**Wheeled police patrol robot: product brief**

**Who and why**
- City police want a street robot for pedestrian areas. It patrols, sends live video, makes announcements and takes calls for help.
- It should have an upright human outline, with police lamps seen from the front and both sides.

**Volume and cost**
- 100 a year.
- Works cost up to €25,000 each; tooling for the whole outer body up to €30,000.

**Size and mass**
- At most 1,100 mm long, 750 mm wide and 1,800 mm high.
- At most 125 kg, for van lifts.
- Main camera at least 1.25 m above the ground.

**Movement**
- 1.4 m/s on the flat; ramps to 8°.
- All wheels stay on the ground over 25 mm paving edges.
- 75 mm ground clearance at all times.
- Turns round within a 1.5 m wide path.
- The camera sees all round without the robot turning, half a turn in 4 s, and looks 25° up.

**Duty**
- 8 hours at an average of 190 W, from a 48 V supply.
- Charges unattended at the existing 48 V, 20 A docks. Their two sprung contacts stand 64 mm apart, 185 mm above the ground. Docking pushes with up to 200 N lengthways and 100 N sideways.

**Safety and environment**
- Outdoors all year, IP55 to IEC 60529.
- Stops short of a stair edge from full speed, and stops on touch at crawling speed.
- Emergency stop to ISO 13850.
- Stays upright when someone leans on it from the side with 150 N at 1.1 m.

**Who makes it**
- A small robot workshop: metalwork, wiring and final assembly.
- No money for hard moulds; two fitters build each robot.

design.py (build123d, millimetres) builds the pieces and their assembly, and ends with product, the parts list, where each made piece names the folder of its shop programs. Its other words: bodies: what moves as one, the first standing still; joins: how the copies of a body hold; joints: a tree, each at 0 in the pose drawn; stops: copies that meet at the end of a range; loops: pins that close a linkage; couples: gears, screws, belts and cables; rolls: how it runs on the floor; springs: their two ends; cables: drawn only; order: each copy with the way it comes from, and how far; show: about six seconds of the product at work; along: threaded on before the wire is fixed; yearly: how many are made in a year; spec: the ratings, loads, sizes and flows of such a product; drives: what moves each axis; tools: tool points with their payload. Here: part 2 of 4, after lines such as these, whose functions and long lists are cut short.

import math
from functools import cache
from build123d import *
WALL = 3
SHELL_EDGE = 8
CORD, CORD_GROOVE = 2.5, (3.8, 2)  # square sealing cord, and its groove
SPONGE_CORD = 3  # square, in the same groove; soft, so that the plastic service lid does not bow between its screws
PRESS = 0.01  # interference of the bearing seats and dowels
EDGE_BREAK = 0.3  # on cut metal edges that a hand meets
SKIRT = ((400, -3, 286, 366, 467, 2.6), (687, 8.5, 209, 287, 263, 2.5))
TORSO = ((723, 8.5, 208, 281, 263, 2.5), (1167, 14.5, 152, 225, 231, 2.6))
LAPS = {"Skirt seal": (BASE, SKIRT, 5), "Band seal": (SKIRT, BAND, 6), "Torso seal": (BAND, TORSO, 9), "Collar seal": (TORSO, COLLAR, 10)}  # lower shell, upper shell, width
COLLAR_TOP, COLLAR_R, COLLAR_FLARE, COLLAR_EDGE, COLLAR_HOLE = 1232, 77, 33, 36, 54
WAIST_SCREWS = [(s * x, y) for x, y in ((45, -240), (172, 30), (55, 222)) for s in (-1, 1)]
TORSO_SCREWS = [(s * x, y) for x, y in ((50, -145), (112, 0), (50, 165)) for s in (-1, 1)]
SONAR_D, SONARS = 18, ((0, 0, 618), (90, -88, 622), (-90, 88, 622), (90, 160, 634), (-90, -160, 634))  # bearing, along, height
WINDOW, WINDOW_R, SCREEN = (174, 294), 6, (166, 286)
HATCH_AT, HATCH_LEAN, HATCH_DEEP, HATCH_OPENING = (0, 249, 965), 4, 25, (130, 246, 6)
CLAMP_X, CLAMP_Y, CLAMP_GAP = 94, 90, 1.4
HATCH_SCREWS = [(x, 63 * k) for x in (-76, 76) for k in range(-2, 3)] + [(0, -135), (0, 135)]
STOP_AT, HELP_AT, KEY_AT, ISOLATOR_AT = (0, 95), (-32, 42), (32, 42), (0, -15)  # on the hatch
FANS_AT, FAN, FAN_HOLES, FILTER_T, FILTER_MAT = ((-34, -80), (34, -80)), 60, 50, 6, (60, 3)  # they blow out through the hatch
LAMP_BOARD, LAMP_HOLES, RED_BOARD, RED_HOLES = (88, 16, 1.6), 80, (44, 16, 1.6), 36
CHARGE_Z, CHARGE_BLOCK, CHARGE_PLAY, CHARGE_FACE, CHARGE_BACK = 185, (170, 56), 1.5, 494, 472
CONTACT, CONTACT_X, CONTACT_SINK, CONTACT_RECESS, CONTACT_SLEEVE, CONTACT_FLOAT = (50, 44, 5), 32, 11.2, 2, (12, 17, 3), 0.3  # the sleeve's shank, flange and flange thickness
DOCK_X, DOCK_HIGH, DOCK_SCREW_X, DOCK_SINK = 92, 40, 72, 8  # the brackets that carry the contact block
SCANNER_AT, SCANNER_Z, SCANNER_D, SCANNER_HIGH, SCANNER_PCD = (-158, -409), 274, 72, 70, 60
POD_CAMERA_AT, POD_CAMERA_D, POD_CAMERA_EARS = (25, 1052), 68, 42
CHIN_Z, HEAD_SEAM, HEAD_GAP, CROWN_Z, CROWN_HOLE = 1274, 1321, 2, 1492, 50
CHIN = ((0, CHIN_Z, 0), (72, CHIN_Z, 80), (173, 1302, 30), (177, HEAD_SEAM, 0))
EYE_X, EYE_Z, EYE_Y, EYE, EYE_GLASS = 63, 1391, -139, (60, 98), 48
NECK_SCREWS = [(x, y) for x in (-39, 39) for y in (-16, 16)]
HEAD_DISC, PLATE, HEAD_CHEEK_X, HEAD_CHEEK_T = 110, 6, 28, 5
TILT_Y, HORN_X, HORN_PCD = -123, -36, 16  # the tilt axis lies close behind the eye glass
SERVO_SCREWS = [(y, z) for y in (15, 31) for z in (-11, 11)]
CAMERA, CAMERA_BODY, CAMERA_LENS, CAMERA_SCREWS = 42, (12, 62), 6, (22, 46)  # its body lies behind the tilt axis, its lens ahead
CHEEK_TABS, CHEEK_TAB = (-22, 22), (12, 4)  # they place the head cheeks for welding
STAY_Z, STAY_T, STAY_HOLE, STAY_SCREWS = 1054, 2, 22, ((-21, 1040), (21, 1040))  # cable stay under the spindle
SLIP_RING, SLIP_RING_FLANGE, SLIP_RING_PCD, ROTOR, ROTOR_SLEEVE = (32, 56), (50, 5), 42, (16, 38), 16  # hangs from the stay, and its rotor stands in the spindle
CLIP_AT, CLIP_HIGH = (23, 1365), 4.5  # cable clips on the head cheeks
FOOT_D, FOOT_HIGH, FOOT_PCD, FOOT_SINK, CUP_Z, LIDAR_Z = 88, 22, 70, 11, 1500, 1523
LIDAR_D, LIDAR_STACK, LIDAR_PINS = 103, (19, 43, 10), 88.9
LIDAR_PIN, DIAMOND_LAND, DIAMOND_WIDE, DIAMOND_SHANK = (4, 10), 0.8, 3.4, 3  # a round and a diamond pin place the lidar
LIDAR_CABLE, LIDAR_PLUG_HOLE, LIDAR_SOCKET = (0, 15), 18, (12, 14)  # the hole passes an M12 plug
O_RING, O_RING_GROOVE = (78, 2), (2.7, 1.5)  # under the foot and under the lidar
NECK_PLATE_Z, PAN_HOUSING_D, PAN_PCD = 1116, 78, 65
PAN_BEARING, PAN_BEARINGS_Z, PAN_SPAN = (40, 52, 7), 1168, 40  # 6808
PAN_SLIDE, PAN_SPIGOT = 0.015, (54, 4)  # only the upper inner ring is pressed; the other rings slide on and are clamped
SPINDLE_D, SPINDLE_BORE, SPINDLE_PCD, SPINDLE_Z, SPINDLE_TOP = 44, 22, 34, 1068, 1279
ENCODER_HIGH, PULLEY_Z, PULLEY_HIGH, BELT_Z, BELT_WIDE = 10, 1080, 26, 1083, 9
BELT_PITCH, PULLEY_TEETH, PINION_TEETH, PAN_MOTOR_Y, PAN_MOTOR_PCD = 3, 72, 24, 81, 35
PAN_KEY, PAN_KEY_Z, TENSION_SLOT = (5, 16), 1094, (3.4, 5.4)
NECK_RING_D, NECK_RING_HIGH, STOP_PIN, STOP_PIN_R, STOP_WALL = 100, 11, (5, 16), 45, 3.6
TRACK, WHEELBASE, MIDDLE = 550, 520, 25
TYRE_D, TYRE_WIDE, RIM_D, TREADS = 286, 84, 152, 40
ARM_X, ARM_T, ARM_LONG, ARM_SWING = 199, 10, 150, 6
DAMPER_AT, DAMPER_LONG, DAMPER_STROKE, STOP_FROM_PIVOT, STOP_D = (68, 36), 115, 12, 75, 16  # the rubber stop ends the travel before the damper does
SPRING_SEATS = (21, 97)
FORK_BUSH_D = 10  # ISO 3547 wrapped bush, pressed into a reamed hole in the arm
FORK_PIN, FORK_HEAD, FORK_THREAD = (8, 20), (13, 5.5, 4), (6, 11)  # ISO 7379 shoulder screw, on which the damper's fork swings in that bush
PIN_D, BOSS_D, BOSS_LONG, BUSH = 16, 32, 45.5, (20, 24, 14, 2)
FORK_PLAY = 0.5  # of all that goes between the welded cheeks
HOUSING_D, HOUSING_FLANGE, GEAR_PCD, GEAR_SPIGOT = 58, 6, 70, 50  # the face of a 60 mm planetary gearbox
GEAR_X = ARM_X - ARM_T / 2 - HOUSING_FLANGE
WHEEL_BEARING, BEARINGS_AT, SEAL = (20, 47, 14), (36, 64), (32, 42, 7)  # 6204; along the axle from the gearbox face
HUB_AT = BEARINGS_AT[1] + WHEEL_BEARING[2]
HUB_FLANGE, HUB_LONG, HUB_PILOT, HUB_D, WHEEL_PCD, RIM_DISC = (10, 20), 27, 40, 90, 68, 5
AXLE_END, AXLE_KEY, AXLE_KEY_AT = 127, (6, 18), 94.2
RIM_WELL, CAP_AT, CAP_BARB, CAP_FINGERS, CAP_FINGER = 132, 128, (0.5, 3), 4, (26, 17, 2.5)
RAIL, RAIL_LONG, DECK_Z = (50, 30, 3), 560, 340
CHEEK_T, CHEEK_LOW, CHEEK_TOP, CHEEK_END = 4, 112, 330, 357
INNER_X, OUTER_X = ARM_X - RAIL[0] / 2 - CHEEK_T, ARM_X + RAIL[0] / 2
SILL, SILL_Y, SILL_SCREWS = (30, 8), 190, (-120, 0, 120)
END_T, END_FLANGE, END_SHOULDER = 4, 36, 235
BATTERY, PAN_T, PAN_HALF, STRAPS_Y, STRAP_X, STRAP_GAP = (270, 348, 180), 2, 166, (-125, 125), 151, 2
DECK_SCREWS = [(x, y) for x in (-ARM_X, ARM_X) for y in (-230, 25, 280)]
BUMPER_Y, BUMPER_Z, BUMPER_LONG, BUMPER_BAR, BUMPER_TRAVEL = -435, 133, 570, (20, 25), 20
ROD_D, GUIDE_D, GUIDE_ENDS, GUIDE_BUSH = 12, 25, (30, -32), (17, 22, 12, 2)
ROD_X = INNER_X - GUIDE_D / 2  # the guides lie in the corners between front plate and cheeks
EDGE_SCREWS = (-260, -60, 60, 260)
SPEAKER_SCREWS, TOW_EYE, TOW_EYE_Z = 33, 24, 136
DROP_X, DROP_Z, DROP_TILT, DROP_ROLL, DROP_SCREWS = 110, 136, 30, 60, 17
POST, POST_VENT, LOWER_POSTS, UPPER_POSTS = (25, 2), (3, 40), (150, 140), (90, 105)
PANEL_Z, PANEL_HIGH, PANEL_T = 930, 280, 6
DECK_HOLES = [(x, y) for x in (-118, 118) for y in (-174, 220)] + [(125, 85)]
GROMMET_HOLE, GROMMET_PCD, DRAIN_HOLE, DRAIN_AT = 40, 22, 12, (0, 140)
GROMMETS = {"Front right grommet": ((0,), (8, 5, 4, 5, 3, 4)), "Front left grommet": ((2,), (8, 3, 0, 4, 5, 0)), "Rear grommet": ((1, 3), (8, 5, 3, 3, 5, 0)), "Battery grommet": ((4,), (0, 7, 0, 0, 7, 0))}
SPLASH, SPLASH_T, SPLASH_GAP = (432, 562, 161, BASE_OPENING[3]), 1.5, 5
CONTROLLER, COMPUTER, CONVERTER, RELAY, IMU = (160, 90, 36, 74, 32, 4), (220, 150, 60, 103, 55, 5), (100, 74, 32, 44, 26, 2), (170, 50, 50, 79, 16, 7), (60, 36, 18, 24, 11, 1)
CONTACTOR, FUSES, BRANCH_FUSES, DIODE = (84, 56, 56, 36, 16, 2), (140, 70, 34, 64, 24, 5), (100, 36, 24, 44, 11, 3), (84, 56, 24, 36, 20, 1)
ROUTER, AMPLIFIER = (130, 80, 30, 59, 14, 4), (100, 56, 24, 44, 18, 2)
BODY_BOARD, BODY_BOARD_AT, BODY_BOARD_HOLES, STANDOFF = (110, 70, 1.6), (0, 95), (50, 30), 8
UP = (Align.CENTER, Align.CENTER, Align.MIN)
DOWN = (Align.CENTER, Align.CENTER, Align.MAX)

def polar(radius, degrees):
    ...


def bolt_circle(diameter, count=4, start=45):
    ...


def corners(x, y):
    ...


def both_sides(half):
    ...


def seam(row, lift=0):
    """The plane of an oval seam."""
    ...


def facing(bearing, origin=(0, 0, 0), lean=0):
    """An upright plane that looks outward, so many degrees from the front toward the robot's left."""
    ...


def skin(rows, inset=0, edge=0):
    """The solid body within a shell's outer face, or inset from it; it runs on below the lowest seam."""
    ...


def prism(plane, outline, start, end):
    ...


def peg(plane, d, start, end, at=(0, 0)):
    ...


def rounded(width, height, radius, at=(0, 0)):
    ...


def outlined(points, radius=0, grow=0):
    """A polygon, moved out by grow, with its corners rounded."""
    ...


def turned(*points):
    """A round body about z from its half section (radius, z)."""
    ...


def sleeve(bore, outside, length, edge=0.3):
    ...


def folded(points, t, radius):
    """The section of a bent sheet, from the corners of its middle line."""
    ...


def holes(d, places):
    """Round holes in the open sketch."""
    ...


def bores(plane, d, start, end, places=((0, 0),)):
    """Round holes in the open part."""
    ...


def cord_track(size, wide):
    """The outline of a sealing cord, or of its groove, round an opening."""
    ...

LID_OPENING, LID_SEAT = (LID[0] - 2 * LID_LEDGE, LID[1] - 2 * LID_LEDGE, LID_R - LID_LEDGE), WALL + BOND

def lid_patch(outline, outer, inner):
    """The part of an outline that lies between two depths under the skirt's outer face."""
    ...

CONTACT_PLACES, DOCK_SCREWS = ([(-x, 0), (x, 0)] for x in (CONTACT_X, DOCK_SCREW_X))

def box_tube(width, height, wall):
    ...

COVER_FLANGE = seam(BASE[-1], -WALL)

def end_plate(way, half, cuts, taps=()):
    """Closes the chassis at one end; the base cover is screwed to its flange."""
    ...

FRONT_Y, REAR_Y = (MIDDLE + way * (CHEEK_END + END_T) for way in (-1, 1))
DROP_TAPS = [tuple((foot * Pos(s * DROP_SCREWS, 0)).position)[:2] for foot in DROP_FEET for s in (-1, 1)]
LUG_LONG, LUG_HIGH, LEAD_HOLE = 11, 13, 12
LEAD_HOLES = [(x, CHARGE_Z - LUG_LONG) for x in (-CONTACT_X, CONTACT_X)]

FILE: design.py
def make_rear_plate():
    return end_plate(1, 125, [rounded(100, 110, 20, (x, 280)) for x in (-62, 62)], ((4, DROP_TAPS), (LEAD_HOLE, LEAD_HOLES), (TOW_EYE, [(0, TOW_EYE_Z)])))


def make_dock_bracket():
    """Takes the push of docking into the rear plate."""
    y = CHARGE_BACK - END_T / 2
    with BuildPart() as part:
        extrude(folded([(DOCK_X, REAR_Y), (DOCK_X, y), (DOCK_SCREW_X - 12, y)], END_T, END_T), DOCK_HIGH / 2, both=True)
        bores(facing(180), 5, CHARGE_BACK - END_T, CHARGE_BACK, DOCK_SCREWS[:1])
    return part.part


PAN_SCREWS, STRAP_SCREWS = [(x, y) for x in SILL_SCREWS for y in (-SILL_Y, SILL_Y)], [(x, y) for y in STRAPS_Y for x in (-STRAP_X, STRAP_X)]


def make_belly_pan():
    x, end, lip = PAN_HALF - PAN_T / 2, SILL_Y + SILL[0] / 2, SILL_Y - SILL[0] / 2 - 4
    with BuildPart() as part:
        extrude(Plane.XZ * folded([(-x, 16), (-x, PAN_T / 2), (x, PAN_T / 2), (x, 16)], PAN_T, PAN_T), lip, both=True)
        extrude(rounded(2 * PAN_HALF - 32, 2 * end, 8), PAN_T)
        bores(Plane.XY, 6.6, 0, PAN_T, PAN_SCREWS + STRAP_SCREWS)
    return part.part


def make_battery_strap():
    x, low, high = BATTERY[0] / 2 + PAN_T / 2 + 0.5, PAN_T / 2, BATTERY[2] + STRAP_GAP + PAN_T / 2
    with BuildPart() as part:
        extrude(Plane.XZ * folded(both_sides(((STRAP_X + 10, low), (x, low), (x, high))), PAN_T, PAN_T), 15, both=True)
        bores(Plane.XY, 6.6, 0, PAN_T, [(-STRAP_X, 0), (STRAP_X, 0)])
    return part.part


# ---- Suspension and wheel hubs. The arm is drawn about the axle, with x toward its pivot


def make_arm():
    swing = ARM_SWING - math.degrees(0.5 / STOP_FROM_PIVOT)
    with BuildPart() as part:
        with BuildSketch() as sketch:
            add(outlined(((-46, -46), (20, -46), (ARM_LONG + 24, -21), (ARM_LONG + 24, 21), (DAMPER_AT[0] + 14, DAMPER_AT[1] + 10), (-46, 46))))
            fillet([v for v in sketch.vertices() if v.X < 0], 44)
            fillet([v for v in sketch.vertices() if v.X > ARM_LONG], 20)
            holes(HOUSING_D + 0.4, [(0, 0)])
            holes(5.5, bolt_circle(GEAR_PCD))
            holes(BOSS_D + 0.3, [(ARM_LONG, 0)])
            holes(FORK_BUSH_D, [DAMPER_AT])
            SlotArc(Edge.make_circle(STOP_FROM_PIVOT, Plane((ARM_LONG, 0, 0)), 180 - swing, 180 + swing), STOP_D + 1, mode=Mode.SUBTRACT)
        extrude(amount=ARM_T / 2, both=True)
    return part.part


def boss_blank():
    return sleeve(BUSH[0] - 0.6, BOSS_D, BOSS_LONG, 0.8)


def make_arm_boss():
    """Reamed for its bushes once it is welded into the arm."""
    with BuildPart() as part:
        add(boss_blank())
        bores(Plane.XY, BUSH[0], 0, BOSS_LONG)
    return part.part


PIN_LONG, PIN_THREAD, PIN_HEAD, HEAVY_WASHER = RAIL[0] + 2 * CHEEK_T, 23, (22, 6), (13, 30, 6)


def make_pivot_pin():
    r, end = PIN_D / 2 - 0.02, -PIN_LONG - PIN_THREAD
    with BuildPart() as part:
        add(turned((0, end), (4.8, end), (6, end + 1.2), (6, -PIN_LONG - 3), (4.7, -PIN_LONG - 3), (4.7, -PIN_LONG), (r - 0.5, -PIN_LONG), (r, 0.5 - PIN_LONG), (r, 0), (0, 0)))
        with BuildSketch():
            RegularPolygon(PIN_HEAD[0] / 2, 6, major_radius=False)
        extrude(amount=PIN_HEAD[1])
    return part.part


HOUSING_LONG, CLIP_GROOVE = HUB_AT + SEAL[2], (49.5, 1.85)


def make_bearing_housing():
    r, seat, clip, flange = HOUSING_D / 2, (WHEEL_BEARING[1] - PRESS) / 2, BEARINGS_AT[0], GEAR_PCD / 2 + 7
    with BuildPart() as part:
        add(turned((GEAR_SPIGOT / 2, 0), (flange - 0.5, 0), (flange, 0.5), (flange, HOUSING_FLANGE), (r, HOUSING_FLANGE), (r, HOUSING_LONG - 1), (r - 1, HOUSING_LONG),
                   (SEAL[1] / 2 + 0.5, HOUSING_LONG), (SEAL[1] / 2, HOUSING_LONG - 0.5), (SEAL[1] / 2, HUB_AT), (seat, HUB_AT), (seat, clip), (CLIP_GROOVE[0] / 2, clip),
                   (CLIP_GROOVE[0] / 2, clip - CLIP_GROOVE[1]), (seat, clip - CLIP_GROOVE[1]), (seat, 5), (seat + 1, 4), (GEAR_SPIGOT / 2, 4)))
        bores(Plane.XY, 5.5, 0, HOUSING_FLANGE, bolt_circle(GEAR_PCD))
    return part.part


SOCKET_D, SOCKET_FROM, SOCKET_TO, GEAR_SHAFT, GEAR_KEY = 27, 4, 31, 14, (5, 9.3)
SOCKET_RELIEF = (19.6, 26, 30)  # the groove that the keyway's slotting tool runs out into: diameter, from, to


def make_axle():
    r, neck, (d, a, b) = (WHEEL_BEARING[0] + PRESS) / 2, HUB_AT + HUB_LONG - 1, SOCKET_RELIEF
    with BuildPart() as part:
        add(turned((GEAR_SHAFT / 2 + 0.5, SOCKET_FROM), (SOCKET_D / 2 - 0.5, SOCKET_FROM), (SOCKET_D / 2, SOCKET_FROM + 0.5), (SOCKET_D / 2, BEARINGS_AT[0]), (r, BEARINGS_AT[0]),
                   (r, neck - 0.8), (r - 0.8, neck), (4.7, neck), (4.7, neck + 3), (6, neck + 3), (6, AXLE_END - 1.2), (4.8, AXLE_END), (0, AXLE_END), (0, SOCKET_TO),
                   (GEAR_SHAFT / 2, SOCKET_TO), (GEAR_SHAFT / 2, b), (d / 2, b), (d / 2, a), (GEAR_SHAFT / 2, a), (GEAR_SHAFT / 2, SOCKET_FROM + 0.5)))
        with Locations((GEAR_KEY[1] / 2, 0, SOCKET_FROM)):
            Box(GEAR_KEY[1], GEAR_KEY[0], a - SOCKET_FROM, align=UP, mode=Mode.SUBTRACT)
        with BuildSketch(Plane.YZ.offset(WHEEL_BEARING[0] / 2 - 3.5)):
            with Locations((0, AXLE_KEY_AT)):
                SlotOverall(AXLE_KEY[1], AXLE_KEY[0], rotation=90)
        extrude(amount=5, mode=Mode.SUBTRACT)
    return part.part


WHEEL_SPAN = BEARINGS_AT[1] - BEARINGS_AT[0] - WHEEL_BEARING[2]


def make_inner_spacer():
    return sleeve(WHEEL_BEARING[0] + 0.2, 26, WHEEL_SPAN)


def make_outer_spacer():
    return sleeve(42, WHEEL_BEARING[1] - 0.2, WHEEL_SPAN)


HUB_KEYWAY = 12.8


def make_hub():
    r, (a, b) = WHEEL_BEARING[0] / 2 + 0.02, HUB_FLANGE
    with BuildPart() as part:
        add(turned((r + 0.5, 0), (14.2, 0), (14.2, 0.5), (SEAL[0] / 2 - 0.6, 0.5), (SEAL[0] / 2, 1.5), (SEAL[0] / 2, a), (HUB_D / 2 - 1, a), (HUB_D / 2, a + 1), (HUB_D / 2, b - 1),
                   (HUB_D / 2 - 1, b), (HUB_PILOT / 2, b), (HUB_PILOT / 2, HUB_LONG - 1), (HUB_PILOT / 2 - 1, HUB_LONG), (r, HUB_LONG), (r, 0.5)))
        with Locations((HUB_KEYWAY / 2, 0, 0)):
            Box(HUB_KEYWAY, AXLE_KEY[0], HUB_LONG, align=UP, mode=Mode.SUBTRACT)
        bores(Plane.XY, 8, a, b, bolt_circle(WHEEL_PCD))
    return part.part


# ---- Bumper. Rod and guide are drawn along z, which points forward.
# The bar is pinned to its rods, on the left in a slot, so that either end gives by itself and the rods do not cock

RODS = [(-ROD_X, 0), (ROD_X, 0)]
ROD_FREE = FRONT_Y - GUIDE_ENDS[0] - BUMPER_Y
ROD_LONG, ROD_STEP, ROD_STUD = FRONT_Y - GUIDE_ENDS[1] - BUMPER_Y, ROD_FREE - BUMPER_TRAVEL, 15
ROD_COLLAR, ROD_NOSE, ROD_PIN, ROD_PIN_AT = 15, 17, (6, 24), 9
ROD_SLOT, PIN_SLOT = (12.2, 18), (6.2, 9)
BAR_SWING = math.degrees(math.atan2(BUMPER_TRAVEL, 2 * ROD_X))
GUIDE_LONG = GUIDE_ENDS[0] - GUIDE_ENDS[1] - 2 * GUIDE_BUSH[3]
SPRING_D, SPRING_WIRE, SPRING_FREE, SPRING_COILS = 20, 1.8, 91, 11


def make_bumper_bar():
    pins = Plane.XZ.shift_origin((0, 0, ROD_PIN_AT))
    with BuildPart() as part:
        Box(BUMPER_LONG, BUMPER_BAR[1], BUMPER_BAR[0], align=UP)
        with BuildSketch():
            with Locations(*RODS):
                SlotOverall(*ROD_SLOT[::-1])
        extrude(amount=BUMPER_BAR[0], mode=Mode.SUBTRACT)
        with BuildSketch(pins):
            with Locations(RODS[0]):
                Circle(PIN_SLOT[0] / 2)
            with Locations(RODS[1]):
                SlotOverall(*PIN_SLOT[::-1])
        extrude(amount=BUMPER_BAR[1], both=True, mode=Mode.SUBTRACT)
        bores(Plane.XY, 5.5, 0, BUMPER_BAR[0], [(x, 0) for x in EDGE_SCREWS] + [(0, 0)])  # the middle hole passes the edge's lead
    return part.part


def rod_blank():
    r, end = ROD_D / 2 - 0.02, -ROD_LONG - ROD_STUD
    return turned((0, end), (3.1, end), (4, end + 0.9), (4, -ROD_LONG - 2), (3.1, -ROD_LONG - 2), (3.1, -ROD_LONG), (r - 0.3, -ROD_LONG), (r, 0.3 - ROD_LONG), (r, -ROD_STEP), (ROD_COLLAR / 2, -ROD_STEP), (ROD_COLLAR / 2, -1.5),
                  (r, -1.5), (r, ROD_NOSE - 1), (r - 1, ROD_NOSE), (0, ROD_NOSE))


def make_bumper_rod():
    with BuildPart() as part:
        add(rod_blank())
        bores(Plane.XZ, ROD_PIN[0], -ROD_D, ROD_D, [(0, ROD_PIN_AT)])
    return part.part


def guide_blank():
    return sleeve(GUIDE_BUSH[0] - 0.6, GUIDE_D, GUIDE_LONG, 0.8)


def make_rod_guide():
    """Reamed for its bushes once it is welded into the chassis."""
    with BuildPart() as part:
        add(guide_blank())
        bores(Plane.XY, GUIDE_BUSH[0], 0, GUIDE_LONG)
    return part.part


def make_bumper_spring():
    return sleeve(SPRING_D - 2 * SPRING_WIRE, SPRING_D, ROD_FREE, 0)


# ---- Body frame, welded aluminium

DECK, WAIST, TOP_RING = Plane.XY.offset(DECK_Z + PLATE), seam(SKIRT[-1], -WALL - PLATE), seam(TORSO[-1], -WALL - PLATE)
PANEL_FRONT = facing(0, (0, UPPER_POSTS[1] + POST[0] / 2, PANEL_Z))
PANEL_REAR = facing(180, (0, UPPER_POSTS[1] + POST[0] / 2 + PANEL_T, PANEL_Z))
# Each unit: its sizes, the face that carries it, and where it lies there (x, y, turn)
UNITS = {
    "Motor controller": (CONTROLLER, DECK, ((0, -190, 0), (0, 200, 180))),
    "Computer": (COMPUTER, DECK, ((0, -50, 0),)),
    "Converter 24 V": (CONVERTER, DECK, ((-51, 88, 0),)),
    "Converter 12 V": (CONVERTER, DECK, ((51, 88, 0),)),
    "Safety relay": (RELAY, DECK, ((-152, -20, 90),)),
    "Contactor": (CONTACTOR, DECK, ((150, 10, 90),)),
    "Inertial unit": (IMU, DECK, ((150, -78, 90),)),
    "Fuse block": (FUSES, PANEL_REAR, ((0, -104, 0),)),
    "Router": (ROUTER, PANEL_REAR, ((0, -22, 0),)),
    "Branch fuses": (BRANCH_FUSES, PANEL_REAR, ((0, 39, 0),)),
    "Charging diode": (DIODE, PANEL_FRONT, ((0, 0, 0),)),
    "Amplifier": (AMPLIFIER, PANEL_FRONT, ((0, -70, 0),)),
}


def unit_places(name):
    return [UNITS[name][1].location * Pos(x, y) * Rot(0, 0, turn) for x, y, turn in UNITS[name][2]]


def unit_screws(face):
    """The screws of all units on one face, where they enter it."""
    return [at * Pos(*p) for name, (size, on, _) in UNITS.items() if on is face for at in unit_places(name) for p in corners(*size[3:5])]


def flat(plane, places):
    return [tuple(plane.to_local_coords(at.position))[:2] for at in places]


def plate(outline, t, cuts=(), drilled=()):
    with BuildPart() as part:
        with BuildSketch():
            add(outline)
            if cuts:
                add(list(cuts), mode=Mode.SUBTRACT)
            for d, places in drilled:
                holes(d, places)
        extrude(amount=t)
    return part.part


def disc(d):
    with BuildSketch(mode=Mode.PRIVATE) as sketch:
        Circle(d / 2)
    return sketch.sketch


def slot(wide, long, at):
    with BuildSketch(mode=Mode.PRIVATE) as sketch:
        with Locations(at):
            SlotOverall(long, wide, rotation=90)
    return sketch.sketch


def make_deck():
    """The closed floor of the electrics' bay; it also carries off their heat."""
    outline = outlined(both_sides(((OUTER_X, MIDDLE + RAIL_LONG / 2 - 5), (OUTER_X, -245), (130, SPLASH[3] - SPLASH[1] / 2 - 5))), 16)
    return plate(outline, PLATE, (), ((6.6, DECK_SCREWS), (GROMMET_HOLE, DECK_HOLES), (DRAIN_HOLE, [DRAIN_AT]), (4, flat(DECK, unit_screws(DECK)))))


SPLASH_TOP = COVER_FLANGE.offset(-SPLASH_GAP)


def splash_ring(outside, inside, low, high):
    """A ring between two planes, so far outside and inside the splash wall's outer face."""
    width, length, radius, middle = SPLASH
    with BuildPart() as part:
        with BuildSketch(Plane.XY.offset(DECK_Z)):
            for grow, mode in ((outside, Mode.ADD), (-inside, Mode.SUBTRACT)):
                add(rounded(width + 2 * grow, length + 2 * grow, radius + grow, (0, middle)), mode=mode)
        extrude(amount=100)
        split(bisect_by=low)
        split(bisect_by=high, keep=Keep.BOTTOM)
    return part.part


def make_splash_wall():
    """Closes the electrics' bay between the deck and the base cover."""
    return splash_ring(0, SPLASH_T, DECK, SPLASH_TOP)


def make_waist_plate():
    windows = [rounded(130, 170, 20), rounded(170, 66, 25, (0, 165)), rounded(190, 76, 30, (0, -166)), *(rounded(56, 150, 20, (x, 0)) for x in (-116, 116))]
    return plate(rounded(380, 510, 165, (0, -10)), PLATE, windows, ((4, WAIST_SCREWS),))


def make_top_ring():
    return plate(rounded(250, 345, 50, (0, 10)), PLATE, [rounded(130, 235, 30, (0, 8))], ((4, TORSO_SCREWS),))


def height(plane, y):
    return plane.origin.Z - (y - plane.origin.Y) * plane.z_dir.Y / plane.z_dir.Z


POSTS = {"lower front": (DECK, WAIST, -LOWER_POSTS[1]), "lower rear": (DECK, WAIST, LOWER_POSTS[1]),
         "upper front": (WAIST.offset(PLATE), TOP_RING, -UPPER_POSTS[1]), "upper rear": (WAIST.offset(PLATE), TOP_RING, UPPER_POSTS[1])}


def post(name):
    low, high, y = POSTS[name]
    long = height(high, y) - height(low, y)
    with BuildPart() as part:
        extrude(Plane.XY.offset(-10) * box_tube(POST[0], POST[0], POST[1]), long + 20)
        split(bisect_by=Plane((0, 0, 0), z_dir=low.z_dir))
        split(bisect_by=Plane((0, 0, long), z_dir=high.z_dir), keep=Keep.BOTTOM)
        bores(Plane.YZ, POST_VENT[0], 0, POST[0], [(0, POST_VENT[1])])
    return part.part


def make_lower_front_post():
    return post("lower front")


def make_lower_rear_post():
    return post("lower rear")


def make_upper_front_post():
    return post("upper front")


def make_upper_rear_post():
    return post("upper rear")


PAN_MOTOR_SCREWS = [(x, PAN_MOTOR_Y + y) for x, y in bolt_circle(PAN_MOTOR_PCD)]


def make_neck_plate():
    slots = [slot(*TENSION_SLOT, at) for at in PAN_MOTOR_SCREWS] + [slot(22.4, 24.5, (0, PAN_MOTOR_Y)), rounded(100, 44, 14, (0, -80))]  # the slots tension the belt
    return plate(rounded(2 * UPPER_POSTS[0] - POST[0], 2 * UPPER_POSTS[1] + 20, 3), PLATE, slots, ((PAN_SPIGOT[0] + 0.3, [(0, 0)]), (4.5, bolt_circle(PAN_PCD)), (20, [(-58, 50), (58, 50)])))


BOARD_PLANE = PANEL_REAR.shift_origin(PANEL_REAR.from_local_coords(BODY_BOARD_AT))

STAY_PLACES = [PANEL_FRONT.location * Pos(x, z - PANEL_Z) for x, z in STAY_SCREWS]


SLIP_RING_SCREWS = bolt_circle(SLIP_RING_PCD, 3, 90)


def make_cable_stay():
    """Holds the slip ring under the spindle."""
    y, z, half = PANEL_FRONT.origin.Y - STAY_T / 2, STAY_Z + STAY_T / 2, SLIP_RING_FLANGE[0] / 2 + 1
    with BuildPart() as part:
        extrude(Plane.YZ * folded([(-half, z), (y, z), (y, z - 24)], STAY_T, STAY_T), half, both=True)
        bores(Plane.XY, STAY_HOLE, STAY_Z, STAY_Z + STAY_T)
        bores(Plane.XY, 3.4, STAY_Z, STAY_Z + STAY_T, SLIP_RING_SCREWS)
        bores(PANEL_FRONT, 4.5, 0, STAY_T, flat(PANEL_FRONT, STAY_PLACES))
    return part.part


def make_panel():
    taps = flat(PANEL_REAR, unit_screws(PANEL_REAR) + unit_screws(PANEL_FRONT) + STAY_PLACES)
    board = flat(PANEL_REAR, [BOARD_PLANE.location * Pos(*p) for p in corners(*BODY_BOARD_HOLES)])
    return plate(rounded(2 * UPPER_POSTS[0] + 12, PANEL_HIGH, 4), PANEL_T, (), ((4, taps), (3, board)))


FAN_SCREWS = [(x + a, y + b) for x, y in FANS_AT for a, b in corners(FAN_HOLES / 2, FAN_HOLES / 2)]


def make_hatch():
    vents = [rounded(w, 4, 1.9, (x, y + s * v)) for x, y in FANS_AT for w, v in ((50, 4), (46, 12), (32, 20)) for s in (-1, 1)]
    return plate(rounded(SCREEN[0] - 1, SCREEN[1] - 1, 4), WALL, vents, ((4.5, HATCH_SCREWS + FAN_SCREWS), (22.3, [STOP_AT, HELP_AT, KEY_AT, ISOLATOR_AT])))


def make_display_clamp():
    return plate(rounded(2 * CLAMP_X + 10, 20, 3), 2, (), ((3.4, [(-CLAMP_X, 0), (CLAMP_X, 0)]),))


def make_contact():
    with BuildPart() as part:
        extrude(rounded(*CONTACT[:2], 4), CONTACT[2])
        add(turned((0, -1), (2.75, -1), (2.75, CONTACT[2] + 2.75 - CONTACT_SINK / 2), (CONTACT_SINK / 2, CONTACT[2]), (0, CONTACT[2])), mode=Mode.SUBTRACT)
    return part.part


SLEEVE_FLANGE_AT = CHARGE_BACK - CONTACT_FLOAT
LUG_AT = SLEEVE_FLANGE_AT - CONTACT_SLEEVE[2]


def make_contact_sleeve():
    """Carries the current and the screw's clamp from the contact to the lug, so that the plastic bears neither."""
    shank, flange, t = CONTACT_SLEEVE
    long = CHARGE_FACE - CONTACT_RECESS - LUG_AT
    return turned((2.75, 0), (flange / 2, 0), (flange / 2, t), (shank / 2, t), (shank / 2, long - 0.5), (shank / 2 - 0.5, long), (2.75, long))


# ---- Pan unit and head frame. Round pieces are drawn at their height on the neck's axis

HOUSING_Z, HOUSING_TOP = NECK_PLATE_Z + PLATE, COLLAR_TOP - WALL
UPPER_BEARING_Z = PAN_BEARINGS_Z + PAN_BEARING[2] + PAN_SPAN
SHOULDER_Z = UPPER_BEARING_Z + PAN_BEARING[2]
TAP_DEEP = 12


def make_pan_housing():
    r, seat, a, b = PAN_HOUSING_D / 2, (PAN_BEARING[1] + PAN_SLIDE) / 2, HOUSING_Z, HOUSING_TOP
    spigot, low = PAN_SPIGOT[0] / 2, a - PAN_SPIGOT[1]
    with BuildPart() as part:
        add(turned((24.5, low), (spigot - 0.5, low), (spigot, low + 0.5), (spigot, a), (r - 0.5, a), (r, a + 0.5), (r, b - 0.5), (r - 0.5, b), (seat + 1, b), (seat, b - 1), (seat, PAN_BEARINGS_Z), (24.5, PAN_BEARINGS_Z)))
        for plane in (Plane((0, 0, a), z_dir=(0, 0, 1)), Plane((0, 0, b), z_dir=(0, 0, -1))):
            blind_taps(plane, bolt_circle(PAN_PCD))
    return part.part


def blind_taps(plane, places):
    """M4, with the tap drill's hole beyond the thread."""
    bores(plane, 4, 0, TAP_DEEP, places)
    bores(plane, 3.3, 0, TAP_DEEP + 3, places)


def make_spindle():
    r, seat, big, bore = (PAN_BEARING[0] - PAN_SLIDE) / 2, (PAN_BEARING[0] + PRESS) / 2, SPINDLE_D / 2, SPINDLE_BORE / 2
    with BuildPart() as part:
        add(turned((bore + 1, SPINDLE_Z), (r - 1, SPINDLE_Z), (r, SPINDLE_Z + 1), (r, PULLEY_Z), (r - 1.15, PULLEY_Z), (r - 1.15, PULLEY_Z + 3), (r, PULLEY_Z + 3),
                   (r, UPPER_BEARING_Z - 1), (seat, UPPER_BEARING_Z), (seat, SHOULDER_Z), (big, SHOULDER_Z),
                   (big, SPINDLE_TOP - 0.5), (big - 0.5, SPINDLE_TOP), (bore + 1, SPINDLE_TOP), (bore, SPINDLE_TOP - 1), (bore, SPINDLE_Z + 1)))
        blind_taps(Plane((0, 0, SPINDLE_TOP), z_dir=(0, 0, -1)), bolt_circle(SPINDLE_PCD))
        bores(Plane.XY, SPINDLE_PIN[0], SPINDLE_TOP - 8, SPINDLE_TOP, [SPINDLE_PIN_AT])
        with BuildSketch(Plane.YZ.offset(PAN_BEARING[0] / 2 - 3)):
            with Locations((0, PAN_KEY_Z)):
                SlotOverall(PAN_KEY[1], PAN_KEY[0], rotation=90)
        extrude(amount=5, mode=Mode.SUBTRACT)
    return part.part


def make_pan_inner_spacer():
    return sleeve(PAN_BEARING[0] + 0.2, SPINDLE_D, PAN_SPAN)


def make_pan_outer_spacer():
    return sleeve(48, PAN_BEARING[1] - 0.2, PAN_SPAN)


def make_pan_long_spacer():
    return sleeve(PAN_BEARING[0] + 0.2, SPINDLE_D, PAN_BEARINGS_Z - NECK_PLATE_Z)


RING_TOP = COLLAR_TOP + NECK_RING_HIGH


def make_neck_ring():
    """The dark ring under the neck: it clamps the collar and keeps the pan bearings in."""
    r, seat, low = NECK_RING_D / 2, PAN_BEARING[1] / 2 - 0.05, SHOULDER_Z + 0.1
    with BuildPart() as part:
        add(turned((SPINDLE_D / 2 + 1, low + 1), (SPINDLE_D / 2 + 2, low), (seat - 0.5, low), (seat, low + 0.5), (seat, COLLAR_TOP), (r, COLLAR_TOP), (r, RING_TOP - 1), (r - 1, RING_TOP), (SPINDLE_D / 2 + 1, RING_TOP)))
        bores(Plane.XY, 4.5, COLLAR_TOP, RING_TOP, bolt_circle(PAN_PCD))
        bores(Plane.XY, 8, RING_TOP - 5, RING_TOP, bolt_circle(PAN_PCD))
        bores(Plane.XY, STOP_PIN[0], COLLAR_TOP, RING_TOP, [(0, STOP_PIN_R)])
    return part.part


HEAD_BASE_Z, HEAD_TOP_Z = CHIN_Z + WALL, CROWN_Z - WALL - PLATE


SPINDLE_PIN, SPINDLE_PIN_AT = (3, 10), (SPINDLE_PCD / 2, 0)  # clocks the head to the encoder
FOOT_PIN, FOOT_PINS = (4, 35), [polar(FOOT_PCD / 2, a) for a in (-70, 70)]  # clock foot and cup to the head, one way only
SLIP = 0.03  # play of a dowel in the piece that comes off
FOOT_SLOT = (4.05, 6)  # for the second foot pin; it points at the first, and takes up the scatter of their distance


def tab_slots():
    return [rounded(HEAD_CHEEK_T + 0.4, CHEEK_TAB[0] + 0.4, 0.2, (s * (HEAD_CHEEK_X + HEAD_CHEEK_T / 2), y)) for s in (-1, 1) for y in CHEEK_TABS]


def make_head_base():
    with BuildPart() as part:
        add(plate(disc(HEAD_DISC), PLATE, tab_slots(), ((SPINDLE_BORE, [(0, 0)]), (4.5, bolt_circle(SPINDLE_PCD)), (4, NECK_SCREWS), (SPINDLE_PIN[0] + SLIP, [SPINDLE_PIN_AT]))))
        bores(Plane.XY, SPINDLE_D + 0.1, 0, SPINDLE_TOP - HEAD_BASE_Z)
    return part.part


def make_head_cheek():
    """Drawn with x to the rear and y up, from the tilt axis."""
    low, high, mid = HEAD_BASE_Z + PLATE - EYE_Z, HEAD_TOP_Z - EYE_Z, -TILT_Y
    with BuildPart() as part:
        with BuildSketch():
            add(outlined(((mid + 32, low), (mid + 32, high), (mid - 32, high), (mid - 32, 40), (45, 20), (-6, 20), (-6, -20), (45, -20), (mid - 32, -50), (mid - 32, low)), 2))
            with Locations(*((mid + y, z) for y in CHEEK_TABS for z in (low, high))):
                Rectangle(CHEEK_TAB[0], 2 * CHEEK_TAB[1])
            add([rounded(30, 120, 14, (mid, -10)), rounded(40, 22, 10.9, (-9, 0))], mode=Mode.SUBTRACT)
            holes(2.9, SERVO_SCREWS)
        extrude(amount=HEAD_CHEEK_T)
    return part.part


def make_head_top():
    return plate(disc(HEAD_DISC), PLATE, [*tab_slots(), slot(*FOOT_SLOT, FOOT_PINS[1])], ((48, [(0, 0)]), (4, bolt_circle(FOOT_PCD, 4, 0)), (FOOT_PIN[0] + SLIP, FOOT_PINS[:1])))


CAMERA_X = -EYE_X - HORN_X


def make_camera_cradle():
    """Drawn from the middle of the servo horn's face."""
    floor, nose, start, end = -CAMERA / 2 - 1, 11, CAMERA_BODY[0] - 4, CAMERA_SCREWS[1] + 10
    with BuildPart() as part:
        extrude(Plane.XZ.offset(nose) * folded([(-1, nose), (-1, floor), (CAMERA_X - 16, floor)], 2, 2), -nose - end)
        with BuildSketch(Plane.YZ):
            Circle(nose)
            Polygon((0, nose), (0, -nose), (start, -nose), (start, floor - 1), (end, floor - 1), (end, nose), align=None)
        extrude(amount=2 * CAMERA_X, mode=Mode.INTERSECT)
        bores(Plane.YZ, 2.9, -2, 0, bolt_circle(HORN_PCD))
        bores(Plane.XY, 3.4, floor - 1, floor + 1, [(CAMERA_X, y) for y in CAMERA_SCREWS])
    return part.part


FOOT_TOP, SET_SCREW_Z, SET_GROOVE = CROWN_Z + FOOT_HIGH, CUP_Z + 6, (5, 2)


def o_ring_groove(low):
    middle, (wide, deep) = sum(O_RING), O_RING_GROOVE
    return sleeve(middle - wide, middle + wide, deep, 0).moved(Pos(0, 0, low))


def foot_blank():
    r, (wide, deep) = FOOT_D / 2 - 0.03, SET_GROOVE
    a, b = SET_SCREW_Z - wide / 2, SET_SCREW_Z + wide / 2
    return turned((CROWN_HOLE / 2, CROWN_Z), (r, CROWN_Z), (r, a), (FOOT_D / 2 - deep, a), (FOOT_D / 2 - deep, b), (r, b), (r, FOOT_TOP - 1), (r - 1, FOOT_TOP), (CROWN_HOLE / 2, FOOT_TOP))


def make_pedestal_foot():
    """The cup's set screws stand in its groove."""
    with BuildPart() as part:
        add(foot_blank())
        add(o_ring_groove(CROWN_Z), mode=Mode.SUBTRACT)
        bores(Plane.XY, 4.5, CROWN_Z, FOOT_TOP, bolt_circle(FOOT_PCD, 4, 0))
        bores(Plane.XY, 8, FOOT_TOP - FOOT_SINK, FOOT_TOP, bolt_circle(FOOT_PCD, 4, 0))
        bores(Plane.XY, FOOT_PIN[0], CROWN_Z, FOOT_TOP, FOOT_PINS)
    return part.part


SET_SCREWS = [facing(bearing, (0, 0, SET_SCREW_Z)) for bearing in (60, 180, 300)]
LIDAR_DOWELS = bolt_circle(LIDAR_PINS, 2, 0)
LIDAR_PIN_SEATS = list(zip((LIDAR_PIN[0], DIAMOND_SHANK), LIDAR_DOWELS))

def cup_blank():
    r, bore = LIDAR_D / 2, FOOT_D / 2
    return turned((bore + 0.5, CUP_Z), (r - 1, CUP_Z), (r, CUP_Z + 1), (r, LIDAR_Z - EDGE_BREAK), (r - EDGE_BREAK, LIDAR_Z),
                  (3.3, LIDAR_Z), (3.3, FOOT_TOP), (bore, FOOT_TOP), (bore, CUP_Z + 0.5))  # the middle hole is for the lidar's 1/4-20 screw


def make_lidar_cup():
    with BuildPart() as part:
        add(cup_blank())
        add(o_ring_groove(LIDAR_Z - O_RING_GROOVE[1]), mode=Mode.SUBTRACT)
        bores(Plane.XY, LIDAR_PLUG_HOLE, FOOT_TOP, LIDAR_Z, [LIDAR_CABLE])
        for d, at in LIDAR_PIN_SEATS:
            bores(Plane.XY, d, LIDAR_Z - 6, LIDAR_Z, [at])
        bores(Plane.XY, FOOT_PIN[0] + 0.1, FOOT_TOP, FOOT_TOP + 6, FOOT_PINS)
        for plane in SET_SCREWS:
            bores(plane, 4, FOOT_D / 2 - 1, LIDAR_D / 2 + 1)
    return part.part


# ---- Boards


def make_body_board():
    return plate(rounded(*BODY_BOARD[:2], 3), BODY_BOARD[2], (), ((3.2, corners(*BODY_BOARD_HOLES)),))


def lamp_board(size, pitch):
    return plate(rounded(*size[:2], 2), size[2], (), ((3.2, [(-pitch / 2, 0), (pitch / 2, 0)]),))


def make_lamp_board():
    return lamp_board(LAMP_BOARD, LAMP_HOLES)


def make_eye_board():
    return lamp_board(LAMP_BOARD, LAMP_HOLES)


def make_red_board():
    return lamp_board(RED_BOARD, RED_HOLES)


# ---- Standard parts

HEADS = {"ISO4762": {2.5: (4.5, 2.5, 2), 3: (5.5, 3, 2.5), 4: (7, 4, 3), 5: (8.5, 5, 4), 6: (10, 6, 5), 6.35: (9.5, 6.35, 4.8), 8: (13, 8, 6)},
         "ISO7380": {2.5: (4.7, 1.4, 1.5), 3: (5.7, 1.65, 2), 4: (7.6, 2.2, 2.5), 5: (9.5, 2.75, 3), 6: (10.5, 3.3, 4), 8: (14, 4.4, 5)},
         "ISO10642": {5: (11.2, 3.1, 3)}, "ISO4026": {3: (3, 0, 1.5), 4: (4, 0, 2)}, "TAPPING": {2.9: (5.5, 2.4, 2), 4.2: (8, 3.5, 3)}}
NUTS = {4: (7, 3.2, 5), 5: (8, 4.7, 6.2), 6: (10, 5.2, 7), 8: (13, 6.8, 9.2), 12: (18, 10.8, 14.4)}
WASHER, FORK_WASHER = (8.4, 16, 1.6), (6.4, 12, 1.6)


def hexagon(across, start, end):
    with BuildPart() as part:
        with BuildSketch(Plane.XY.offset(start)):
            RegularPolygon(across / 2, 6, major_radius=False)
        extrude(amount=end - start)
    return part.part


@cache
def screw(kind, d, long):
    (head, high, key), r = HEADS[kind][d], d / 2
    tip = [(0, -long), (0.3, -long), (r, 0.8 * d - long)] if kind == "TAPPING" else [(0, -long), (r - 0.1 * d, -long), (r, 0.1 * d - long)]
    top = {"ISO4762": [(r, 0), (head / 2, 0), (head / 2, 0.9 * high), (0.45 * head, high), (0, high)],
           "ISO7380": [(r, 0), (head / 2, 0), (head / 2, 0.15 * high), (0.4 * head, 0.6 * high), (0.24 * head, high), (0, high)],
           "TAPPING": [(r, 0), (head / 2, 0), (head / 2, 0.55 * high), (0.33 * head, high), (0, high)],
           "ISO10642": [(r, -high), (head / 2, 0), (0, 0)], "ISO4026": [(r, 0), (0, 0)]}[kind]
    with BuildPart() as part:
        add(turned(*tip, *top))
        add(hexagon(key, top[-1][1] - 0.4 * d, top[-1][1] + 1), mode=Mode.SUBTRACT)
    return part.part


@cache
def lock_nut(d):
    across, high, total = NUTS[d]
    with BuildPart() as part:
        add(hexagon(across, 0, high))
        Cylinder(0.46 * across, total, align=UP)
        Hole(d / 2)
    return part.part


def hex_spacer(d, across, long, stud):
    with BuildPart() as part:
        add(hexagon(across, 0, long))
        Cylinder(d / 2, stud, align=DOWN)
        bores(Plane.XY, d, long - min(long - 1, 10), long)
    return part.part


def nut(d):
    with BuildPart() as part:
        add(hexagon(NUTS[d][0], 0, NUTS[d][1]))
        Hole(d / 2)
    return part.part


def dowel(d, long):
    """Tolerance m6, for a hole reamed H7."""
    r, edge = (d + PRESS) / 2, d / 10
    return turned((0, 0), (r - edge, 0), (r, edge), (r, long - edge), (r - edge, long), (0, long))


def make_diamond_pin():
    """Shank m6, pressed in up to the head. The head bears only on two lands, which are set square to the line to the round pin, x."""
    d, long = LIDAR_PIN
    r, edge, shank = (d - PRESS) / 2, d / 10, long / 2
    with BuildPart() as part:
        add(turned((0, shank), (r, shank), (r, long - edge), (r - edge, long), (0, long)))
        extrude(outlined(both_sides(((DIAMOND_LAND / 2, -r), (DIAMOND_WIDE / 2, 0), (DIAMOND_LAND / 2, r)))), long, mode=Mode.INTERSECT)
        add(dowel(DIAMOND_SHANK, long).split(Plane.XY.offset(shank), Keep.BOTTOM))
    return part.part


def parallel_key(wide, long):
    with BuildPart() as part:
        with BuildSketch(Plane.YZ):
            SlotOverall(long, wide, rotation=90)
        extrude(amount=wide)
    return part.part


# ---- Bought units, by their outsides

WHEEL_AT = TRACK / 2 - GEAR_X


def make_tyre():
    r, bead, half = TYRE_D / 2, RIM_D / 2, TYRE_WIDE / 2
    outer = [(bead, 29), (bead + 8, 32), (bead + 12, 36), (r - 38, half + 1), (r - 10, half - 3), (r, half - 24)]
    inner = [(bead, 21), (r - 38, half - 7), (r - 17, half - 10), (r - 10, half - 26)]
    around = lambda side: [(a, WHEEL_AT - b) for a, b in side] + [(a, WHEEL_AT + b) for a, b in side[::-1]]
    face = outlined(around(outer) + around(inner)[::-1]).face()
    for (a, b), radius in zip(outer[3:], (35, 20, 30)):
        face = face.fillet_2d(radius, [face.vertices().sort_by_distance((a, WHEEL_AT + s * b, 0))[0] for s in (-1, 1)])
    with BuildPart() as part:
        revolve(Plane.XZ * face, Axis.Z)
        add([sleeve(2 * r - 6, 2 * r + 2, 3, 0).moved(Pos(0, 0, WHEEL_AT + s * 8 - 1.5)) for s in (-1, 1)], mode=Mode.SUBTRACT)
        sipes = [prism(Plane.XZ, outlined([(r - 3, WHEEL_AT + s * 13), (r + 2, WHEEL_AT + s * 13), (r + 2, WHEEL_AT + s * half), (r - 19, WHEEL_AT + s * half), (r - 8, WHEEL_AT + s * 29)]), -1.5, 1.5) for s in (-1, 1)]
        add([sipe.rotate(Axis.Z, 360 * (k + n / 2 + 0.25) / TREADS) for n, sipe in enumerate(sipes) for k in range(TREADS)], mode=Mode.SUBTRACT)
    return part.part


RIM_AT = HUB_AT + HUB_FLANGE[1]


def make_rim():
    r, well, mid, seat = RIM_D / 2, RIM_WELL / 2, WHEEL_AT, RIM_AT + RIM_DISC
    with BuildPart() as part:
        add(turned((HUB_PILOT / 2 + 0.1, RIM_AT), (r - 4, RIM_AT), (r - 4, mid - 31), (r + 4, mid - 35), (r + 8, mid - 35), (r + 8, mid - 32), (r, mid - 29), (r, mid + 29), (r + 8, mid + 32),
                   (r + 8, mid + 35), (r + 3, mid + 35), (r - 2, mid + 31), (well + 4, mid + 34), (well, mid + 34), (well, seat + CAP_BARB[1] + 1.6), (well + 1, seat + CAP_BARB[1] + 0.6), (well + 1, seat), (HUB_PILOT / 2 + 0.1, seat)))
        bores(Plane.XY, 9, RIM_AT, seat, bolt_circle(WHEEL_PCD))
    return part.part


MOTOR_LONG, MOTOR_PLUGS = 182, (-132, -165)


def make_gearmotor():
    with BuildPart() as part:
        extrude(rounded(60, 60, 4), -10)
        extrude(Plane.XY.offset(-10) * disc(60), -52)
        extrude(Plane.XY.offset(-62) * rounded(60, 60, 9), -84)
        extrude(Plane.XY.offset(-146) * disc(56), 146 - MOTOR_LONG)  # brake and encoder
        add([prism(Plane.XY, rounded(44, 8, 3, (-46, 0)), -158, -152), peg(Plane.XY, 14, -162, -148, (-64, 0))])  # the brake's release lever, reached from under the end plate
        extrude(disc(GEAR_SPIGOT - 0.02), 3)
        add([peg(Plane.YZ, 15, 20, 36, (0, z)) for z in MOTOR_PLUGS])
        bores(Plane.XY, 17.1, -20, 3)
        bores(Plane.XY, 5, -10, 0, bolt_circle(GEAR_PCD))
    return part.part


def make_gearmotor_shaft():
    with BuildPart() as part:
        add(turned((0, -19.9), (8.5, -19.9), (8.5, 3.5), (GEAR_SHAFT / 2, 3.5), (GEAR_SHAFT / 2, 27), (GEAR_SHAFT / 2 - 1, 28), (0, 28)))
        add(parallel_key(GEAR_KEY[0], 20).moved(Pos(4, 0, 16)))
    return part.part


PISTON_Z = 70


def make_damper():
    """Cylinder, upper spring seat and eye, drawn from the lower pin."""
    with BuildPart() as part:
        add(turned((5.05, PISTON_Z - 15), (12, PISTON_Z - 15), (12, SPRING_SEATS[1]), (20, SPRING_SEATS[1]), (20, SPRING_SEATS[1] + 4), (8, SPRING_SEATS[1] + 5), (8, DAMPER_LONG - 5), (0, DAMPER_LONG - 5),
                   (0, PISTON_Z + 6 + DAMPER_STROKE), (10, PISTON_Z + 6 + DAMPER_STROKE), (10, PISTON_Z - DAMPER_STROKE), (5.05, PISTON_Z - DAMPER_STROKE)))
        add([peg(Plane.YZ, d, -half, half, (0, DAMPER_LONG)) for d, half in ((21, 10), (14, (RAIL[0] - FORK_PLAY) / 2))])
        bores(Plane.YZ, 8.1, -30, 30, [(0, DAMPER_LONG)])
    return part.part


FORK = FORK_PIN[1] / 2 - 0.1  # the nut seats on the shoulder, and leaves the fork free


def make_damper_rod():
    with BuildPart() as part:
        add(prism(Plane.YZ, rounded(18, 30, 8, (0, 6)), -FORK, FORK))
        add(turned((0, SPRING_SEATS[0] - 4), (20, SPRING_SEATS[0] - 4), (20, SPRING_SEATS[0]), (5, SPRING_SEATS[0]), (5, PISTON_Z), (9.95, PISTON_Z), (9.95, PISTON_Z + 6), (0, PISTON_Z + 6)))
        add(prism(Plane.YZ, rounded(30, 30, 1, (0, -2)), -ARM_T / 2 - 0.2, ARM_T / 2 + 0.2), mode=Mode.SUBTRACT)
        bores(Plane.YZ, 8.1, -30, 30)
    return part.part


def make_fork_bolt():
    (d, long), (head, high, key), (m, stud) = FORK_PIN, FORK_HEAD, FORK_THREAD
    r, tip = (d - 0.03) / 2, -long - stud  # tolerance f9
    with BuildPart() as part:
        add(turned((0, tip), (0.4 * m, tip), (m / 2, tip + 0.1 * m), (m / 2, -long), (r - 0.2, -long), (r, 0.2 - long), (r, 0), (head / 2, 0), (head / 2, 0.9 * high), (0.45 * head, high), (0, high)))
        add(hexagon(key, high - 0.4 * d, high + 1), mode=Mode.SUBTRACT)
    return part.part


def make_circlip():
    with BuildPart() as part:
        with BuildSketch():
            Circle(CLIP_GROOVE[0] / 2)
            holes(43, [(0, 0)])
            with Locations(*((20.2, y) for y in (-10, 10))):
                Circle(2.2)
            with Locations((24, 0)):
                Rectangle(16, 15, mode=Mode.SUBTRACT)
            holes(2, [(20.2, y) for y in (-10, 10)])
        extrude(amount=1.75)
    return part.part


def flanged_bush(bore, size):
    r, (_, flange, long, t) = size[0] / 2 + 0.02, size  # tolerance r6
    return turned((bore / 2 + 0.02, -long), (r - 0.5, -long), (r, 0.5 - long), (r, 0), (flange / 2, 0), (flange / 2, t), (bore / 2 + 0.02, t))


def make_edge_rail():
    with BuildPart() as part:
        Box(BUMPER_LONG, 28, 10, align=UP)
        bores(Plane.XY, 5, 0, 10, [(x, 0) for x in (*EDGE_SCREWS, 0)])
    return part.part


def make_edge_rubber():
    """A hollow nose with ribs along it, closed by a cap at each end."""
    high, deep, nose, cap = 26, 24, 11, 6
    with BuildPart() as part:
        with BuildSketch(Plane.YZ) as section:
            Rectangle(high, deep, align=(Align.CENTER, Align.MIN))
            fillet(section.vertices().group_by(Axis.Y)[-1], nose)
            with Locations(*((s * (high / 2 - nose + y), deep - nose + z) for s in (-1, 1) for y, z in (polar(nose - 0.4, a) for a in (20, 60)))):
                Circle(1.3)
            add(rounded(14, 13, 6, (0, deep / 2)), mode=Mode.SUBTRACT)
        extrude(amount=BUMPER_LONG / 2 - cap, both=True)
        with BuildSketch(*(Plane.YZ.offset(s * (BUMPER_LONG - cap) / 2) for s in (-1, 1))) as ends:
            Rectangle(high + 2, deep + 1, align=(Align.CENTER, Align.MIN))
            fillet(ends.vertices().group_by(Axis.Y)[-1], nose)
        extrude(amount=cap / 2, both=True)
    return part.part


BATTERY_PLUGS = [(DECK_HOLES[-1][0] - 3.4, DECK_HOLES[-1][1] - MIDDLE + y) for y in (-10.5, 10.5)]


def make_battery():
    with BuildPart() as part:
        Box(*BATTERY, align=UP)
        fillet(part.edges().filter_by(Axis.Y).group_by(Axis.Z)[-1], 5)
        add([peg(Plane.XY, 16, BATTERY[2], BATTERY[2] + 8, at) for at in BATTERY_PLUGS])
    return part.part


def sockets(size):
    """The keyed sockets on a unit's top, in two rows."""
    n = size[5]
    return [((k - (n - 1) / 2) * (size[0] - 24) / n, side * size[1] / 4) for side in (-1, 1) for k in range(n)]


def unit(size, fins=0, can=False):
    long, wide, high, *pitch, _ = size
    with BuildPart() as part:
        extrude(rounded(long, wide, 3), 3)
        extrude(disc(wide) if can else rounded(long - 24, wide, 4), high)
        for k in range(fins):
            add(prism(Plane.XY, rounded(long - 28, 2, 0.5, (0, (k - (fins - 1) / 2) * 5)), high, high + 5))
        add([prism(Plane.XY, rounded(min(14, (long - 30) / 3), min(12, wide / 3), 1, at), 3, high + 6) for at in sockets(size)])
        bores(Plane.XY, 4.5, 0, 3, corners(*pitch))
    return part.part


ISOLATOR_STUDS, ISOLATOR_DEEP = ((-12, 0), (12, 0)), 46


def make_isolator():
    """Drawn on the inner face of the panel that carries it."""
    with BuildPart() as part:
        add(turned((0, -34), (21, -34), (23, -32), (23, 0), (11, 0), (11, 13), (10, 14), (0, 14)))
        extrude(rounded(19, 7, 3), 32)
        add([peg(Plane.XY, 8, -ISOLATOR_DEEP, -30, at) for at in ISOLATOR_STUDS])
    return part.part


def make_splash_seal():
    """Drawn as tall as it is when free, and as a ring, though it is cut from a length and bonded shut"""
    with BuildPart() as part:
        add(splash_ring(3, SPLASH_T + 3, SPLASH_TOP.offset(-8), COVER_FLANGE.offset(1)))
        add(splash_ring(0, SPLASH_T, DECK, SPLASH_TOP), mode=Mode.SUBTRACT)
    return part.part


GROMMET_WAYS = [*bolt_circle(GROMMET_PCD, 5, 180), (0, 0)]
POD_WAYS = ((4, (3, 0)), (3, (-3.5, 0)))


def grommet(hole, wall, ways):
    """A way is a cable's size and place."""
    r = 1.025 * hole / 2
    with BuildPart() as part:
        add(turned((0, -wall - 3), (r - 1, -wall - 3), (r + 1, -wall), (r, -wall), (r, 0), (r + 2.5, 0), (r + 2.5, 2), (0, 2)))
        add([peg(Plane.XY, d, -wall - 3, 2, at) for d, at in ways if d], mode=Mode.SUBTRACT)
    return part.part


def make_deck_drain():
    """Lets water out of the bay, and none in; its lips are drawn round and shut"""
    r = 1.025 * DRAIN_HOLE / 2
    return turned((0, -PLATE - 10), (1, -PLATE - 10), (r - 1, -PLATE - 3), (r + 1, -PLATE), (r, -PLATE), (r, 0), (r + 2.5, 0), (r + 2.5, 0.6), (r - 2, 0.6), (r - 2, -PLATE - 2), (0, -PLATE - 8))


def deck_grommet(name):
    return grommet(GROMMET_HOLE, PLATE, zip(GROMMETS[name][1], GROMMET_WAYS))


def lap_seal(name):
    """A strip round the shoulder of a shell, which the shell above presses. It is drawn as a ring, with its squeeze standing in both shells"""
    lower, upper, wide = LAPS[name]
    with BuildPart() as part:
        add(skin(upper, WALL - 0.8))
        split(bisect_by=seam(upper[0], 0.8))
        split(bisect_by=seam(lower[-1], 2), keep=Keep.BOTTOM)
        add([skin(upper, WALL + wide), skin(lower, 0.6, SHELL_EDGE - 0.6)], mode=Mode.SUBTRACT)
    return part.part


def make_head_seal():
    r = CHIN[-1][0]
    return sleeve(2 * r - 5.8, 2 * r - 0.6, HEAD_GAP + 0.7, 0)


def make_hatch_seal():
    with BuildPart() as part:
        extrude(cord_track(HATCH_OPENING, CORD), CORD)
    return part.part


def make_lid_seal():
    return lid_patch(cord_track(LID_OPENING, SPONGE_CORD), LID_SEAT + CORD_GROOVE[1] - SPONGE_CORD, LID_SEAT + CORD_GROOVE[1] - 0.03)


def make_pedestal_seal():
    with BuildPart() as part:
        Torus(sum(O_RING) / 2, O_RING[1] / 2)
    return part.part


def make_cable_lug():
    with BuildPart() as part:
        extrude(slot(10, 10 + LUG_LONG, (0, LUG_LONG / 2)), 1)
        add(peg(Plane.XY, 7, 0, LUG_HIGH, (0, LUG_LONG)))
        bores(Plane.XY, 5.3, 0, 1)
    return part.part


def make_fan_filter():
    """The slant of its louvres is left out"""
    louvres = [rounded(wide, 6, 1, (0, s * y)) for wide, y in ((52, 4), (52, 12), (38, 20)) for s in (-1, 1)]
    with BuildPart() as part:
        add(plate(rounded(FAN + 4, FAN + 4, 5), FILTER_T, louvres, ((4.5, corners(FAN_HOLES / 2, FAN_HOLES / 2)),)))
        add(make_filter_mat(), mode=Mode.SUBTRACT)
    return part.part


def make_filter_mat():
    return plate(disc(FILTER_MAT[0]), FILTER_MAT[1])


def make_cable_clip():
    with BuildPart() as part:
        extrude(rounded(12, 12, 2), 1.5)
        add(peg(Plane.XZ, 7, -5, 5, (0, CLIP_HIGH)))
        bores(Plane.XZ, 4.6, -5, 5, [(0, CLIP_HIGH)])
    return part.part


def make_speaker():
    with BuildPart() as part:
        add(plate(rounded(80, 80, 8), 4, (), ((4.5, corners(SPEAKER_SCREWS, SPEAKER_SCREWS)),)))
        add(turned((0, -36), (25, -36), (25, -20), (34, -2), (34, 1), (0, 1)))
        add(turned((0, -6), (10, -10), (31, 4), (0, 4)), mode=Mode.SUBTRACT)
    return part.part


DROP_AIM = Plane.XY.rotated((DROP_TILT, 0, 0))


def make_drop_sensor():
    with BuildPart() as part:
        add(prism(DROP_AIM, rounded(22, 16, 3), -6, 24))
        split(bisect_by=Plane.XY)
        add(plate(rounded(2 * DROP_SCREWS + 10, 20, 5), 3, (), ((4.5, [(-DROP_SCREWS, 0), (DROP_SCREWS, 0)]),)))
        add([peg(DROP_AIM, 8, 24, 26, (x, 0)) for x in (-5, 5)])
    return part.part


def make_sonar():
    """Two spring arms snap behind the wall."""
    r = SONAR_D / 2 - 0.1
    with BuildPart() as part:
        add(turned((r - 1, -1), (r - 1, -13), (0, -13), (0, -16), (r - 1, -16), (r, -15), (r, -7), (r + 0.6, -4), (r + 0.6, -WALL - 0.3), (r, -WALL - 0.3), (r, -1)))
        Box(5, SONAR_D + 2, 40, mode=Mode.INTERSECT)
        add(turned((0, -16), (r - 2, -16), (r - 2, -0.8), (r, -0.8), (r, 0.1), (r + 1.1, 0.1), (r + 1.1, 1), (r, 1.6), (7, 1.6), (7, 1), (0, 1)))
    return part.part


def make_scanner():
    r = SCANNER_D / 2
    with BuildPart() as part:
        add(turned((0, 0), (r, 0), (r, 42), (r - 2, 43), (r - 0.5, SCANNER_HIGH - 9), (r + 2, SCANNER_HIGH - 8), (r + 2, SCANNER_HIGH - 2), (r, SCANNER_HIGH), (0, SCANNER_HIGH)))
        bores(Plane.XY, 3, 0, 8, bolt_circle(SCANNER_PCD))
    return part.part


def make_lidar_base():
    with BuildPart() as part:
        add(turned((0, 0), (LIDAR_D / 2 - 0.6, 0), (LIDAR_D / 2, 0.6), (LIDAR_D / 2, LIDAR_STACK[0]), (0, LIDAR_STACK[0])))
        add(peg(Plane.XY, LIDAR_SOCKET[0], -LIDAR_SOCKET[1], 0, LIDAR_CABLE))
        bores(Plane.XY, 6.35, 0, 9)
        bores(Plane.XY, 4.05, 0, 6, LIDAR_DOWELS)
    return part.part


def make_lidar_window():
    return turned((0, 0), (LIDAR_D / 2 - 0.5, 0), (LIDAR_D / 2 - 0.5, LIDAR_STACK[1]), (0, LIDAR_STACK[1]))


def make_lidar_cap():
    with BuildPart() as part:
        Cylinder(LIDAR_D / 2, LIDAR_STACK[2], align=UP)
        fillet(part.faces().sort_by(Axis.Z)[-1].edges(), 6)
    return part.part


def make_pod_camera():
    r = POD_CAMERA_D / 2
    with BuildPart() as part:
        add(turned((0, -36), (24, -36), (24, -15), (r, -15), (r, 1), (r - 2, 3), (r - 7, 3), (r - 9, 0), (14, 0), (13, 3), (8, 5), (0, 5.5)))
        add(prism(Plane.XY, rounded(2 * POD_CAMERA_EARS + 9, 14, 5), -15, -12))
        bores(Plane.XY, 3.4, -15, -12, [(-POD_CAMERA_EARS, 0), (POD_CAMERA_EARS, 0)])
    return part.part
